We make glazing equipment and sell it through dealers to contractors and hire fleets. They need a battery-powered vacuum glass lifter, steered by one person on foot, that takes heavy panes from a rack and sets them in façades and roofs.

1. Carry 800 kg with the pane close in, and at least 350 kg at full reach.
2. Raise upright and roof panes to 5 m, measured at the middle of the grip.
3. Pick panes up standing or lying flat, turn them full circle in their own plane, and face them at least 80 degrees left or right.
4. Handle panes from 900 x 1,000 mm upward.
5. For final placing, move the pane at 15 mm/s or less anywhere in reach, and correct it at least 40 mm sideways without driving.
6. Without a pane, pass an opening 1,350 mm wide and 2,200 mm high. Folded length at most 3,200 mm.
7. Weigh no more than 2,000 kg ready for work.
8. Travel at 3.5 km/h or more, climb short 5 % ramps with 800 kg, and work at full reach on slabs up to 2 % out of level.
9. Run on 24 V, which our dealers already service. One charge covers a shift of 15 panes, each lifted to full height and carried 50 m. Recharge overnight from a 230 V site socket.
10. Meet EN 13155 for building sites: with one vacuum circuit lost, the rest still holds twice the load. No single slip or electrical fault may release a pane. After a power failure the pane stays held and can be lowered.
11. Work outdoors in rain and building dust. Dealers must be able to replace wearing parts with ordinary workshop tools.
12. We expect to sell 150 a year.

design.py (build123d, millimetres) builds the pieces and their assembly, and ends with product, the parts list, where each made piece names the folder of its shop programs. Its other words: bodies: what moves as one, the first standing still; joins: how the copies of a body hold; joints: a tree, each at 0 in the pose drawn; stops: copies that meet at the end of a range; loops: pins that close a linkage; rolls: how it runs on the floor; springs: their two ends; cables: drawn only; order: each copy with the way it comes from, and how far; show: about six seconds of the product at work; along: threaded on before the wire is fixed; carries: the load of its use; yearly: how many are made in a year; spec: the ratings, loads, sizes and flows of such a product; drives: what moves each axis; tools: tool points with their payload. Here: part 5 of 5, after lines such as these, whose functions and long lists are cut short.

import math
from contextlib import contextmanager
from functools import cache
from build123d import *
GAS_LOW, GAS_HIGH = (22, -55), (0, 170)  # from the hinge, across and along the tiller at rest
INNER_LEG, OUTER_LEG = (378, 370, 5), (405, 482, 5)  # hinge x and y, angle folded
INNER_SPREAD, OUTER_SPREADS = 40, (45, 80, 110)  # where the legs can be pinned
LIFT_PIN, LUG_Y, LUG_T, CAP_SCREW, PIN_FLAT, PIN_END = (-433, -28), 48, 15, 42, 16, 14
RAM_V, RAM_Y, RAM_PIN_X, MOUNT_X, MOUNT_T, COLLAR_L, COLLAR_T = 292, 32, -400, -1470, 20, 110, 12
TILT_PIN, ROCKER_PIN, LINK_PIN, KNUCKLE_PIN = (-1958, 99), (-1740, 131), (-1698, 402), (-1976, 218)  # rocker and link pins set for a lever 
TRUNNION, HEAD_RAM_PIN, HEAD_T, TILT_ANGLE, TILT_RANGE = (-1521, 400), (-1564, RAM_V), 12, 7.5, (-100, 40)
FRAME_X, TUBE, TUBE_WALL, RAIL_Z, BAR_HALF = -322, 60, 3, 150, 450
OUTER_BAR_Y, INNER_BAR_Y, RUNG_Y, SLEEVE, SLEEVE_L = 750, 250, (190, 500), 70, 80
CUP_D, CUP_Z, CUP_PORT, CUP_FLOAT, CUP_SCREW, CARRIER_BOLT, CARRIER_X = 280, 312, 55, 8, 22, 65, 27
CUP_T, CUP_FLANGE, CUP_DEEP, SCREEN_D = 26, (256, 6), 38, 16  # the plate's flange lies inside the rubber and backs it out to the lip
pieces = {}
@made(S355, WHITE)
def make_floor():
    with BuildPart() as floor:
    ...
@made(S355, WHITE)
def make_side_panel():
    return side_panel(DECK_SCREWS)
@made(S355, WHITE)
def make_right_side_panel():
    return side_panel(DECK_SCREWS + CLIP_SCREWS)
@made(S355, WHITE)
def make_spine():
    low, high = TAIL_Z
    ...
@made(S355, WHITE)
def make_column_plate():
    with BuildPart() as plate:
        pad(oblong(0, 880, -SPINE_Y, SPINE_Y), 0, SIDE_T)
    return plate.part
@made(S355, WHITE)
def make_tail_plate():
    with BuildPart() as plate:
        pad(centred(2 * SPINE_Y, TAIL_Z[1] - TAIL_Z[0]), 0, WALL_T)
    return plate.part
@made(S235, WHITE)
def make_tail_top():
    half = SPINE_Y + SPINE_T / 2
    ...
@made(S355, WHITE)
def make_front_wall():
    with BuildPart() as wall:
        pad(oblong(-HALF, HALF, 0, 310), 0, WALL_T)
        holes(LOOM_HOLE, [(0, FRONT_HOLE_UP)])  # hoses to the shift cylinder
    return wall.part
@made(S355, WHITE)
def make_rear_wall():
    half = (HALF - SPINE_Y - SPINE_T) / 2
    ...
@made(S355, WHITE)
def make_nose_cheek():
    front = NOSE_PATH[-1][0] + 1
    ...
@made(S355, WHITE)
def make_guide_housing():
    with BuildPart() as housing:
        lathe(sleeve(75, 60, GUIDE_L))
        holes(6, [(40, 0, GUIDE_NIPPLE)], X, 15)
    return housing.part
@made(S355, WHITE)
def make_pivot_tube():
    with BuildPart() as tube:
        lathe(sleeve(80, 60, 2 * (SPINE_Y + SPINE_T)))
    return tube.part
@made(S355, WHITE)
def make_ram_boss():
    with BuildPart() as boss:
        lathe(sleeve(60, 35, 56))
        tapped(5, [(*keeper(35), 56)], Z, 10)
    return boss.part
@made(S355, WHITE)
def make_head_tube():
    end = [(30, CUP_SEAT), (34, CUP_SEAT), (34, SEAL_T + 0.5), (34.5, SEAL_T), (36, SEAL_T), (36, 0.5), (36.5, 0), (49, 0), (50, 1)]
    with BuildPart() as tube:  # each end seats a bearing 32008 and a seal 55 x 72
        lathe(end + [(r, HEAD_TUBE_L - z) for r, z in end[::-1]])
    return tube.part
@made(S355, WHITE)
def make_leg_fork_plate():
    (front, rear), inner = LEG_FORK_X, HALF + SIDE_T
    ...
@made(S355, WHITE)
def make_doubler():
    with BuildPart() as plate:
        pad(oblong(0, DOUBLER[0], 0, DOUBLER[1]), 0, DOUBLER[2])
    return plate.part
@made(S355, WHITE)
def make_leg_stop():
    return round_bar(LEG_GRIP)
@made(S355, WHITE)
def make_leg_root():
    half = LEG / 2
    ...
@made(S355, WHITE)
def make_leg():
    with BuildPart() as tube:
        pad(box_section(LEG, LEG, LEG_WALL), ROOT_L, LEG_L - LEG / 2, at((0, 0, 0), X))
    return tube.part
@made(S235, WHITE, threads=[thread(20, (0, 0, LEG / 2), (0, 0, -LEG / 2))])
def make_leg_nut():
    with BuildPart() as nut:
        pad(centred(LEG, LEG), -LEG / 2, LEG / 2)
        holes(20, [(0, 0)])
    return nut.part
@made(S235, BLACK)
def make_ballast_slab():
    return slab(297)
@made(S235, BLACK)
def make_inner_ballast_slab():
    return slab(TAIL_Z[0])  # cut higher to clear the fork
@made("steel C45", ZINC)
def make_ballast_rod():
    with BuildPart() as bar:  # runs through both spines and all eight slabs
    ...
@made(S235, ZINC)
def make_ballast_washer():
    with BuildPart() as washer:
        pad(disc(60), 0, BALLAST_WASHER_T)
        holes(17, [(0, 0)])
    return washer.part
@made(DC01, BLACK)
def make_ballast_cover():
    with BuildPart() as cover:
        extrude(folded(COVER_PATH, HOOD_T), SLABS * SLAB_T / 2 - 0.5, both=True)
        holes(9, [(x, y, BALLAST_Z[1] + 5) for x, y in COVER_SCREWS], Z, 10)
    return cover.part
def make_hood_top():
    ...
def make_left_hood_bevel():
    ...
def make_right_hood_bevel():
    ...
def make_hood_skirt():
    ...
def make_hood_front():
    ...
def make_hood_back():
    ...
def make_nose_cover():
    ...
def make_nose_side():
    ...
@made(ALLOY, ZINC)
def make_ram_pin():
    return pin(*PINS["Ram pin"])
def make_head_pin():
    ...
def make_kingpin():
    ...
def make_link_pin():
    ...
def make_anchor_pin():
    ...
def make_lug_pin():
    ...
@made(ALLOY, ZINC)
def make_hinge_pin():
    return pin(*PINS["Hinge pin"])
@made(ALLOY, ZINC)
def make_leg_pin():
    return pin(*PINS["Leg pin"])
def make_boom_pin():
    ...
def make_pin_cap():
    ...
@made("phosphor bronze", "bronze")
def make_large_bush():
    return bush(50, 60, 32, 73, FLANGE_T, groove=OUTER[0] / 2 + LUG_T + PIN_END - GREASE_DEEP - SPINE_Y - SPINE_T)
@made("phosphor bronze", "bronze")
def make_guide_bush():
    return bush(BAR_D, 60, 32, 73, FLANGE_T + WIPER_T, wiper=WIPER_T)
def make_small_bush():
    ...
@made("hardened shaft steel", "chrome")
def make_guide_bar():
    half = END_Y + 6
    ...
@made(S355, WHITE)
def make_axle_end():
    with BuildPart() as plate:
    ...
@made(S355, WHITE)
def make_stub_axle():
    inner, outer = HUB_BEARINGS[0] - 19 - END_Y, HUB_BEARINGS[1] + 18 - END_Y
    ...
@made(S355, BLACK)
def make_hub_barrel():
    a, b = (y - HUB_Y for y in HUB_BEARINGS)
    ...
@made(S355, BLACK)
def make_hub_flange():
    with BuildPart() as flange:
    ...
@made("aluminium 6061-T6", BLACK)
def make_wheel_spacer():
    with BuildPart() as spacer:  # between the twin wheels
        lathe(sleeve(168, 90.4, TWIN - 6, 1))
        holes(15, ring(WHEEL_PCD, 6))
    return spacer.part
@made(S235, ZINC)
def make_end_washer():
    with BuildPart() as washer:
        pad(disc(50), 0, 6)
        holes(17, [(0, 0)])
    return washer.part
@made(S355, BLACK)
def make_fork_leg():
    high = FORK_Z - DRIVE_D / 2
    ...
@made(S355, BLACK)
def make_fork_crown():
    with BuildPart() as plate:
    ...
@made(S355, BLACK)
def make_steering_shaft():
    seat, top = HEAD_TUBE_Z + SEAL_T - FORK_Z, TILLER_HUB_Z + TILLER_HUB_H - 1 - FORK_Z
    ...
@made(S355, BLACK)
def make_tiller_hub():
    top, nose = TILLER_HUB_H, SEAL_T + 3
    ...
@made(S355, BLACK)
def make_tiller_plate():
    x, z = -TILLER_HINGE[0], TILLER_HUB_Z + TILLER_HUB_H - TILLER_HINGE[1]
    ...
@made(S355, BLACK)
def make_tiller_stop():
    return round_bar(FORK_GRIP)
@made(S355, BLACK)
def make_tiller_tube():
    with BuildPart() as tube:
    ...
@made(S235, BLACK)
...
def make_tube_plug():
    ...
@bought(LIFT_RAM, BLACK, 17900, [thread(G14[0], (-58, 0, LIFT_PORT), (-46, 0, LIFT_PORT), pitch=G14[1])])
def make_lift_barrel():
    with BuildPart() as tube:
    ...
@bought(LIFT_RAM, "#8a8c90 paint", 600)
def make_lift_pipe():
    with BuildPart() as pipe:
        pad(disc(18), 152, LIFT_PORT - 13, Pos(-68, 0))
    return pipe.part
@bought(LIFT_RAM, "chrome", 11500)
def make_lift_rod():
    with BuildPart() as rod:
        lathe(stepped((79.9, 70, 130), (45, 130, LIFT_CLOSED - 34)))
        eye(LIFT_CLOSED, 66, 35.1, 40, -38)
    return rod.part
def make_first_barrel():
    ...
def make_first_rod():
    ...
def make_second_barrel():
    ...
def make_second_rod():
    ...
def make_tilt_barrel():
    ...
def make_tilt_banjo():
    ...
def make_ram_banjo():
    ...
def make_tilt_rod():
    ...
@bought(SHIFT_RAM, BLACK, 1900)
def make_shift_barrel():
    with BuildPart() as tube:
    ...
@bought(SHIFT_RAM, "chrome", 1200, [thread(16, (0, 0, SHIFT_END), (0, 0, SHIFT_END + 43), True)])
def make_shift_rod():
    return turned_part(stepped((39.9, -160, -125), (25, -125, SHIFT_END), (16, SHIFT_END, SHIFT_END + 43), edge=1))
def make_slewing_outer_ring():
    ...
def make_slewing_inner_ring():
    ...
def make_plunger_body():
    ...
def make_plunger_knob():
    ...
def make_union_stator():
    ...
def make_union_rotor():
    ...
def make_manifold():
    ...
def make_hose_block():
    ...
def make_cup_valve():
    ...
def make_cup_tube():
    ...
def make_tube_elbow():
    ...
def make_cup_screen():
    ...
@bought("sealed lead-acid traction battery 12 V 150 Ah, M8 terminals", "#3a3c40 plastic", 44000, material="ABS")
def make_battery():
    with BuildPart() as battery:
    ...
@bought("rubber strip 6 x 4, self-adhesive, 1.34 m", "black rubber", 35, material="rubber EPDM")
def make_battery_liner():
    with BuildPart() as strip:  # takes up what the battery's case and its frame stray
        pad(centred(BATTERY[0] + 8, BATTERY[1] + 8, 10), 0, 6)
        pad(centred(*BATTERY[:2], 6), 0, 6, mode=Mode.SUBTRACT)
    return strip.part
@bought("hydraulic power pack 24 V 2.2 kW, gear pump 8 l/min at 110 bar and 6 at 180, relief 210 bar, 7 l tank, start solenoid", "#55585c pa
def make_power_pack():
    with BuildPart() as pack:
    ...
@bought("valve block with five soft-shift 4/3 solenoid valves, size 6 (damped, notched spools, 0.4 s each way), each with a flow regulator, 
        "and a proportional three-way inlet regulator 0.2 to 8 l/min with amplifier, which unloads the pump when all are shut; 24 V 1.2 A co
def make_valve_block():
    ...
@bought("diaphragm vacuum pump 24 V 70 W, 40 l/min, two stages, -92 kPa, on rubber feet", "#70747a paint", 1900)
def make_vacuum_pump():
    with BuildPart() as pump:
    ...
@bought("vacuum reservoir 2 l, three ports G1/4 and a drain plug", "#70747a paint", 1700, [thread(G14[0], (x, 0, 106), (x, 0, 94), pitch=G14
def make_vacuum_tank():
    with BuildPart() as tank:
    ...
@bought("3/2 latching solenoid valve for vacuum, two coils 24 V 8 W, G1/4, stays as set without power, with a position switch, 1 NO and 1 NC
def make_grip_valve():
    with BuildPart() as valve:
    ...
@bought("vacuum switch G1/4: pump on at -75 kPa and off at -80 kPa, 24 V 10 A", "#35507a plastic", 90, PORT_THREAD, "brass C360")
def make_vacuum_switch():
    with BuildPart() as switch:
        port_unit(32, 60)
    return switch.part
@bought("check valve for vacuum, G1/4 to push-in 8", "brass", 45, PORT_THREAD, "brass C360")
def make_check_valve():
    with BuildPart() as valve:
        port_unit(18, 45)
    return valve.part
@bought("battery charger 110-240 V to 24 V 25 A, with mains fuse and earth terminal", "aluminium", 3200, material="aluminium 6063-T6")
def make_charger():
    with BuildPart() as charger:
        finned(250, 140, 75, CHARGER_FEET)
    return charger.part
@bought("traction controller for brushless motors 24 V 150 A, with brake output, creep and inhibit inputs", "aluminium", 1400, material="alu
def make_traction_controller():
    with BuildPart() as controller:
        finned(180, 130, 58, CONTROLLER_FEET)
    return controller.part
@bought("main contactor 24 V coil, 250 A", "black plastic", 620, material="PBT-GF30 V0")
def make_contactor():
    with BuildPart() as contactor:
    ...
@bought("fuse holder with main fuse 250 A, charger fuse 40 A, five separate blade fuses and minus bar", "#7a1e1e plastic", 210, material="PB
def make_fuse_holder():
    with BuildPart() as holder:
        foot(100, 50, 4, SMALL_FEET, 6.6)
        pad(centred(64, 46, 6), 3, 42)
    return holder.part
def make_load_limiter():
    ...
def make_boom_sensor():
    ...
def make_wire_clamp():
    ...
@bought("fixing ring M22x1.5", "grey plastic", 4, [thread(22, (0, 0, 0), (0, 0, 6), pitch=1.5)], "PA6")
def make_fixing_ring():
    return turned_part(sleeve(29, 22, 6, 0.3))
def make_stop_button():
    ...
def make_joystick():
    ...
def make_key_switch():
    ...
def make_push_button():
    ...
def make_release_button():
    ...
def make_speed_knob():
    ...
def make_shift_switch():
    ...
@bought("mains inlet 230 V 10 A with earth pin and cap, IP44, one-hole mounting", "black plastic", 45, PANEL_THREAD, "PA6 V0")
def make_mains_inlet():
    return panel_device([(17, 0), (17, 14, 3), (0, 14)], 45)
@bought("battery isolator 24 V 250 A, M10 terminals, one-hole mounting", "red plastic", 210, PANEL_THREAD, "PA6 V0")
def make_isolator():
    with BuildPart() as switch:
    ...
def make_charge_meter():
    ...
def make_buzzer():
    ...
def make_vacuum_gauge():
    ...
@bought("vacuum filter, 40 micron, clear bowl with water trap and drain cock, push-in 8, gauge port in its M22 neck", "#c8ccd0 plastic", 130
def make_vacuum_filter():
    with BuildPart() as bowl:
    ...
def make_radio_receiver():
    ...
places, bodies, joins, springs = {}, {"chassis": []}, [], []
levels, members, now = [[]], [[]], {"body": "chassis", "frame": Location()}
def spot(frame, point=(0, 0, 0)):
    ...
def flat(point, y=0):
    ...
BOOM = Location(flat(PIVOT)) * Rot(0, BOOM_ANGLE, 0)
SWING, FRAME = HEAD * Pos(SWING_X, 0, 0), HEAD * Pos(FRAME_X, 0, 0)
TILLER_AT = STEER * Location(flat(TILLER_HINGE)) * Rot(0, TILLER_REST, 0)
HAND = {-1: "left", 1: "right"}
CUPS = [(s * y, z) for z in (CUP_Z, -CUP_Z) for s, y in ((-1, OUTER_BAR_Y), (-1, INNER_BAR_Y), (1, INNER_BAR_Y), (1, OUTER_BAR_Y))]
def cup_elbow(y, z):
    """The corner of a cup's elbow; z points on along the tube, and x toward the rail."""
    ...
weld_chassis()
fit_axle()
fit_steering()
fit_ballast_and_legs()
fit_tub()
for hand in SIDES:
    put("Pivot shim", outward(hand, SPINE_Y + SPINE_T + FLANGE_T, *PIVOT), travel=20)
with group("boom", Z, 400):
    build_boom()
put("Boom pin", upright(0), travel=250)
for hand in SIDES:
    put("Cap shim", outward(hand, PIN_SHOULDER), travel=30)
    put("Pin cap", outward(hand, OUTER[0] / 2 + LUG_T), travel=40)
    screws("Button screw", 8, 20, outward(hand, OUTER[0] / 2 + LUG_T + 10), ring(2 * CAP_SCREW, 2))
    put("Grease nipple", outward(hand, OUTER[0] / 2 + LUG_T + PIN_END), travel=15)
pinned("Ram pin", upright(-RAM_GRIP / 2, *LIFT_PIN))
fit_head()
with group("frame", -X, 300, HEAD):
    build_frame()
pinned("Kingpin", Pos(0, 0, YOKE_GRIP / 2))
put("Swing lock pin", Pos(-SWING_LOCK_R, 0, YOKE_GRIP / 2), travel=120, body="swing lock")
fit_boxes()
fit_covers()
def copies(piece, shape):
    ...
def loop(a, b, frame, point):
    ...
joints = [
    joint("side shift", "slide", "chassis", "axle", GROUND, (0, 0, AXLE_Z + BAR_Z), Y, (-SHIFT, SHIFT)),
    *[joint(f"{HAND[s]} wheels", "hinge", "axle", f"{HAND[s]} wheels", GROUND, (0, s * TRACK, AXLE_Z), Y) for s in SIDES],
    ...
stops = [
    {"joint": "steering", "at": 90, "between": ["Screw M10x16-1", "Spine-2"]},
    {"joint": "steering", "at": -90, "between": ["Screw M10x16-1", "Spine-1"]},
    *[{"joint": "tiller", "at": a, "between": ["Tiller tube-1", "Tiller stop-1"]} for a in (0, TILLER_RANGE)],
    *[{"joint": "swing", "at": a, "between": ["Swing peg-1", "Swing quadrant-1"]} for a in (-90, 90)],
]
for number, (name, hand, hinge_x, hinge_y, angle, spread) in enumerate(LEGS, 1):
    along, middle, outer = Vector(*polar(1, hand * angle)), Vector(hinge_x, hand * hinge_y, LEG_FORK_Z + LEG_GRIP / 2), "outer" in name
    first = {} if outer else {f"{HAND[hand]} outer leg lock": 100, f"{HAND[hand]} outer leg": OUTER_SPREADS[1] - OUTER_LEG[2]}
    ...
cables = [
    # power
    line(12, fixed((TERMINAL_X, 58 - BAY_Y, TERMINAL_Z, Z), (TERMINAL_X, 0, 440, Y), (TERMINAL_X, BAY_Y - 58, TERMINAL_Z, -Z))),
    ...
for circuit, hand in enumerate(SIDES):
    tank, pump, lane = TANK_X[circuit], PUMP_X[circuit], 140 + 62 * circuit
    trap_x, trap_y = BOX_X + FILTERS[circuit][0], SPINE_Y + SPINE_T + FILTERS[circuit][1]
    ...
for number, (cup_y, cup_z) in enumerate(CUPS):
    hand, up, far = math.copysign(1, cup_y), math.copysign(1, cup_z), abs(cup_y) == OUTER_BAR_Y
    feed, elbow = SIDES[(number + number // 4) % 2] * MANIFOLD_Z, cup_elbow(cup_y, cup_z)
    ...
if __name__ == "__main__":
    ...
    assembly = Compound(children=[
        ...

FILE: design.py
        *copies("Lower collar bar", make_lower_collar_bar()),  # Lower collar bar
        *copies("Collar side", make_collar_side()),  # Collar side
        *copies("Ram mount", make_ram_mount()),  # Ram mount
        *copies("Pad stop", make_pad_stop()),  # Pad stop
        *copies("Shim", make_shim()),  # Shim
        *copies("Tail pad", make_tail_pad()),  # Tail pad
        *copies("Flat screw M6x16", make_screw("Flat screw", 6, 16)),  # Flat screw M6x16
        *copies("Wide shim", make_wide_shim()),  # Wide shim
        *copies("Wide tail pad", make_wide_tail_pad()),  # Wide tail pad
        *copies("Hose block", make_hose_block()),  # Hose block
        *copies("Screw M6x50", make_screw("Screw", 6, 50)),  # Screw M6x50
        *copies("Second barrel", make_second_barrel()),  # Second barrel
        *copies("Second rod", make_second_rod()),  # Second rod
        *copies("Inner boom", make_inner_boom()),  # Inner boom
        *copies("Head cheek", make_head_cheek()),  # Head cheek
        *copies("Head end plate", make_head_end_plate()),  # Head end plate
        *copies("Head heel", make_head_heel()),  # Head heel
        *copies("Head floor", make_head_floor()),  # Head floor
        *copies("Wire clamp", make_wire_clamp()),  # Wire clamp
        *copies("Collar pad", make_collar_pad()),  # Collar pad
        *copies("Pad insert", make_pad_insert()),  # Pad insert
        *copies("Collar shim", make_collar_shim()),  # Collar shim
        *copies("Screw M5x25", make_screw("Screw", 5, 25)),  # Screw M5x25
        *copies("Pad keeper", make_pad_keeper()),  # Pad keeper
        *copies("Mouth pad", make_mouth_pad()),  # Mouth pad
        *copies("Eye spacer", make_eye_spacer()),  # Eye spacer
        *copies("Anchor pin", make_anchor_pin()),  # Anchor pin
        *copies("Anchor shim", make_anchor_shim()),  # Anchor shim
        *copies("Side pad", make_side_pad()),  # Side pad
        *copies("Side shim", make_side_shim()),  # Side shim
        *copies("Pad plate", make_pad_plate()),  # Pad plate
        *copies("Screw M5x18", make_screw("Screw", 5, 18)),  # Screw M5x18
        *copies("Button screw M8x18", make_screw("Button screw", 8, 18)),  # Button screw M8x18
        *copies("Wide mouth pad", make_wide_mouth_pad()),  # Wide mouth pad
        *copies("First barrel", make_first_barrel()),  # First barrel
        *copies("First rod", make_first_rod()),  # First rod
        *copies("Lug pin", make_lug_pin()),  # Lug pin
        *copies("Tray", make_tray()),  # Tray
        *copies("Boom sensor", make_boom_sensor()),  # Boom sensor
        *copies("Button screw M6x10", make_screw("Button screw", 6, 10)),  # Button screw M6x10
        *copies("Ram banjo", make_ram_banjo()),  # Ram banjo
        *copies("Button screw M6x8", make_screw("Button screw", 6, 8)),  # Button screw M6x8
        *copies("Boom pin", make_boom_pin()),  # Boom pin
        *copies("Cap shim", make_cap_shim()),  # Cap shim
        *copies("Pin cap", make_pin_cap()),  # Pin cap
        *copies("Button screw M8x20", make_screw("Button screw", 8, 20)),  # Button screw M8x20
        *copies("Grease nipple", make_grease_nipple()),  # Grease nipple
        *copies("Head boss", make_head_boss()),  # Head boss
        *copies("Rocker", make_rocker()),  # Rocker
        *copies("Small bush", make_small_bush()),  # Small bush
        *copies("Head shim", make_head_shim()),  # Head shim
        *copies("Head pin", make_head_pin()),  # Head pin
        *copies("Circlip 30", make_circlip(30)),  # Circlip 30
        *copies("Kingpin block", make_kingpin_block()),  # Kingpin block
        *copies("Knuckle plate", make_knuckle_plate()),  # Knuckle plate
        *copies("Knuckle web", make_knuckle_web()),  # Knuckle web
        *copies("Swing quadrant", make_swing_quadrant()),  # Swing quadrant
        *copies("Swing bush", make_swing_bush()),  # Swing bush
        *copies("Tilt barrel", make_tilt_barrel()),  # Tilt barrel
        *copies("Tilt rod", make_tilt_rod()),  # Tilt rod
        *copies("Tilt banjo", make_tilt_banjo()),  # Tilt banjo
        *copies("Trunnion", make_trunnion()),  # Trunnion
        *copies("Tilt link", make_tilt_link()),  # Tilt link
        *copies("Link bush", make_link_bush()),  # Link bush
        *copies("Link spacer", make_link_spacer()),  # Link spacer
        *copies("Link pin", make_link_pin()),  # Link pin
        *copies("Rail", make_rail()),  # Rail
        *copies("Rung", make_rung()),  # Rung
        *copies("Cup arm", make_cup_arm()),  # Cup arm
        *copies("Crossbar sleeve", make_crossbar_sleeve()),  # Crossbar sleeve
        *copies("Centre plate", make_centre_plate()),  # Centre plate
        *copies("Crossbar", make_crossbar()),  # Crossbar
        *copies("Crush tube", make_crush_tube()),  # Crush tube
        *copies("Screw M8x75", make_screw("Screw", 8, 75)),  # Screw M8x75
        *copies("Cup carrier", make_cup_carrier()),  # Cup carrier
        *copies("Tube plug", make_tube_plug()),  # Tube plug
        *copies("Cup spring", make_cup_spring()),  # Cup spring
        *copies("Cup plate", make_cup_plate()),  # Cup plate
        *copies("Cup pad", make_cup_pad()),  # Cup pad
        *copies("Cup valve", make_cup_valve()),  # Cup valve
        *copies("Cup screen", make_cup_screen()),  # Cup screen
        *copies("Cup tube", make_cup_tube()),  # Cup tube
        *copies("Tube elbow", make_tube_elbow()),  # Tube elbow
        *copies("Cup washer", make_cup_washer()),  # Cup washer
        *copies("Cup screw", make_cup_screw()),  # Cup screw
        *copies("Manifold", make_manifold()),  # Manifold
        *copies("Screw M5x30", make_screw("Screw", 5, 30)),  # Screw M5x30
        *copies("Slewing outer ring", make_slewing_outer_ring()),  # Slewing outer ring
        *copies("Slewing inner ring", make_slewing_inner_ring()),  # Slewing inner ring
        *copies("Inner ring spacer", make_inner_ring_spacer()),  # Inner ring spacer
        *copies("Hub plate", make_hub_plate()),  # Hub plate
        *copies("Plunger boss", make_plunger_boss()),  # Plunger boss
        *copies("Yoke plate", make_yoke_plate()),  # Yoke plate
        *copies("Swing peg", make_swing_peg()),  # Swing peg
        *copies("Yoke gusset", make_yoke_gusset()),  # Yoke gusset
        *copies("Union stator", make_union_stator()),  # Union stator
        *copies("Union rotor", make_union_rotor()),  # Union rotor
        *copies("Screw M5x16", make_screw("Screw", 5, 16)),  # Screw M5x16
        *copies("Plunger body", make_plunger_body()),  # Plunger body
        *copies("Plunger knob", make_plunger_knob()),  # Plunger knob
        *copies("Kingpin", make_kingpin()),  # Kingpin
        *copies("Circlip 40", make_circlip(40)),  # Circlip 40
        *copies("Swing lock pin", make_swing_lock_pin()),  # Swing lock pin
        *copies("Box shell", make_box_shell()),  # Box shell
        *copies("Lid frame", make_lid_frame()),  # Lid frame
        *copies("Box floor", make_box_floor()),  # Box floor
        *copies("Filter floor", make_filter_floor()),  # Filter floor
        *copies("Joystick panel", make_joystick_panel()),  # Joystick panel
        *copies("Standoff", make_standoff()),  # Standoff
        *copies("Screw M8x16", make_screw("Screw", 8, 16)),  # Screw M8x16
        *copies("Box grommet", make_box_grommet()),  # Box grommet
        *copies("Driver board", make_driver_board()),  # Driver board
        *copies("Load limiter", make_load_limiter()),  # Load limiter
        *copies("Button screw M3x6", make_screw("Button screw", 3, 6)),  # Button screw M3x6
        *copies("Radio receiver", make_radio_receiver()),  # Radio receiver
        *copies("Joystick", make_joystick()),  # Joystick
        *copies("Release button", make_release_button()),  # Release button
        *copies("Lid gasket", make_lid_gasket()),  # Lid gasket
        *copies("Box lid", make_box_lid()),  # Box lid
        *copies("Button screw M5x10", make_screw("Button screw", 5, 10)),  # Button screw M5x10
        *copies("Switch panel", make_switch_panel()),  # Switch panel
        *copies("Stop button", make_stop_button()),  # Stop button
        *copies("Key switch", make_key_switch()),  # Key switch
        *copies("Charge meter", make_charge_meter()),  # Charge meter
        *copies("Buzzer", make_buzzer()),  # Buzzer
        *copies("Speed knob", make_speed_knob()),  # Speed knob
        *copies("Vacuum gauge", make_vacuum_gauge()),  # Vacuum gauge
        *copies("Push button", make_push_button()),  # Push button
        *copies("Shift switch", make_shift_switch()),  # Shift switch
        *copies("Hood washer", make_hood_washer()),  # Hood washer
        *copies("Hood top", make_hood_top()),  # Hood top
        *copies("Left hood bevel", make_left_hood_bevel()),  # Left hood bevel
        *copies("Hood skirt", make_hood_skirt()),  # Hood skirt
        *copies("Hood back", make_hood_back()),  # Hood back
        *copies("Right hood bevel", make_right_hood_bevel()),  # Right hood bevel
        *copies("Hood front", make_hood_front()),  # Hood front
        *copies("Button screw M6x12", make_screw("Button screw", 6, 12)),  # Button screw M6x12
        *copies("Nose cover", make_nose_cover()),  # Nose cover
        *copies("Nose side", make_nose_side()),  # Nose side
    ])


def both_legs(which, value):
    return {f"{hand} outer leg{which}": value for hand in HAND.values()}


product = {
    "name": "Battery glazing robot, 800 kg, 5 m",
    "yearly": 150,
    "pieces": pieces,
    "bodies": bodies,
    "joins": joins,
    "joints": joints,
    "stops": stops,
    "loops": [loop("boom", "lift rod", BOOM, flat(LIFT_PIN)), loop("inner boom", "second rod", BOOM, flat(HEAD_RAM_PIN, RAM_Y)),
              loop("knuckle", "link", BOOM, flat(KNUCKLE_PIN)),
              loop("rocker", "tilt rod", BOOM, flat(LINK_PIN)), loop("fork", "gas rod", TILLER_AT, flat(GAS_LOW, 54.5))],
    # Cylinders are rated at 180 bar and peak at the relief's 210; speeds are those that the flow regulators are set to
    # Lift: with the boom level; 800 kg at full reach, which the load chart forbids, would take about 180 bar, and the chart's loads 134 at most
    # Tilt: pulling, 66.8 kN on a lever of 75 at both ends of its range, and of up to 146 between them
    "drives": [
        {"joint": "travel", "by": ["Drive motor-1", "Drive wheel-1"], "rated": 145, "peak": 400, "speed": 420, "brake": True},
        {"joint": "side shift", "by": ["Shift barrel-1", "Shift rod-1"], "rated": 13700, "peak": 16000, "speed": 15, "brake": True},
        {"joint": "lift", "by": ["Lift barrel-1", "Lift rod-1"], "rated": 38700, "peak": 45100, "speed": 3.5, "brake": True},
        {"joint": "telescope 1", "by": ["First barrel-1", "First rod-1"], "rated": 22600, "peak": 26300, "speed": 55, "brake": True},
        {"joint": "telescope 2", "by": ["Second barrel-1", "Second rod-1"], "rated": 22600, "peak": 26300, "speed": 55, "brake": True},
        {"joint": "tilt", "by": ["Tilt barrel-1", "Tilt rod-1"], "rated": 5000, "peak": 5800, "speed": 5, "brake": True},
    ],
    # A cup seals on 266, its lip backed by the plate's flange, and pulls 4.0 kN at the alarm's -72 kPa. At a friction of 0.5 eight hold an upright pane
    # with 16.0 kN, twice 800 kg. One circuit alone holds 8.0 kN, twice 400 kg: on a building site a heavier pane is also secured with slings (EN 13155)
    "tools": [{"on": "Centre plate-1", "at": spot(FRAME, (-TUBE - CUP_FLOAT - CUP_DEEP, 0, 0)), "payload_kg": 800}],
    "carries": [{"on": [f"Cup plate-{k + 1}" for k in range(len(CUPS))], "newtons": 7850}],
    "rolls": {"along": [-1, 0, 0], "driven_by": "travel",
              "wheels": [["left wheels", "Tyre-2"], ["right wheels", "Tyre-4"], ["travel", "Drive tyre-1"]]},
    "springs": springs,
    "cables": cables,
    "order": levels[0],
    "show": [
        {"move": {"tiller": 40, "travel": -120}, "seconds": 0.8},
        {"move": {"steering": 35, "lift": -12, "tilt": 6, "telescope 2": 200, "side shift": 40, **both_legs(" lock", 100)}, "seconds": 0.9},
        {"move": {"steering": 0, **both_legs("", OUTER_SPREADS[1] - OUTER_LEG[2])}, "seconds": 0.7},
        {"move": {**both_legs(" lock", 0), **both_legs(" screw", fall)}, "seconds": 0.3},
        {"move": {"lift": 50, "tilt": -35, "telescope 1": 750, "telescope 2": 750, "side shift": 0}, "seconds": 1.7},
        {"move": {"plunger": 12}, "seconds": 0.1},
        {"move": {"rotation": 90}, "seconds": 0.8},
        {"move": {"plunger": 0, "swing lock": 110}, "seconds": 0.2},
        {"move": {"swing": 20}, "seconds": 0.4},
        {"move": {"swing": 0, "plunger": 12}, "seconds": 0.4},
        {"move": {"rotation": 0, "swing lock": 0}, "seconds": 0.5},
        {"move": {"plunger": 0, "lift": 0, "tilt": 0, "telescope 1": 0, "telescope 2": 0}, "seconds": 1.2},
    ],
    "spec": {
        "grams": 1600000,
        "volts": 24,
        "flows": [{"of": "air", "bar": 0.8, "bore": 5,  # from under the first cup to its hose
                   "in": spot(FRAME, (-TUBE - CUP_FLOAT - 27, CUP_PORT - OUTER_BAR_Y, CUP_Z)), "out": spot(FRAME * cup_elbow(*CUPS[0]), (21, 0, 0))}],
    },
}
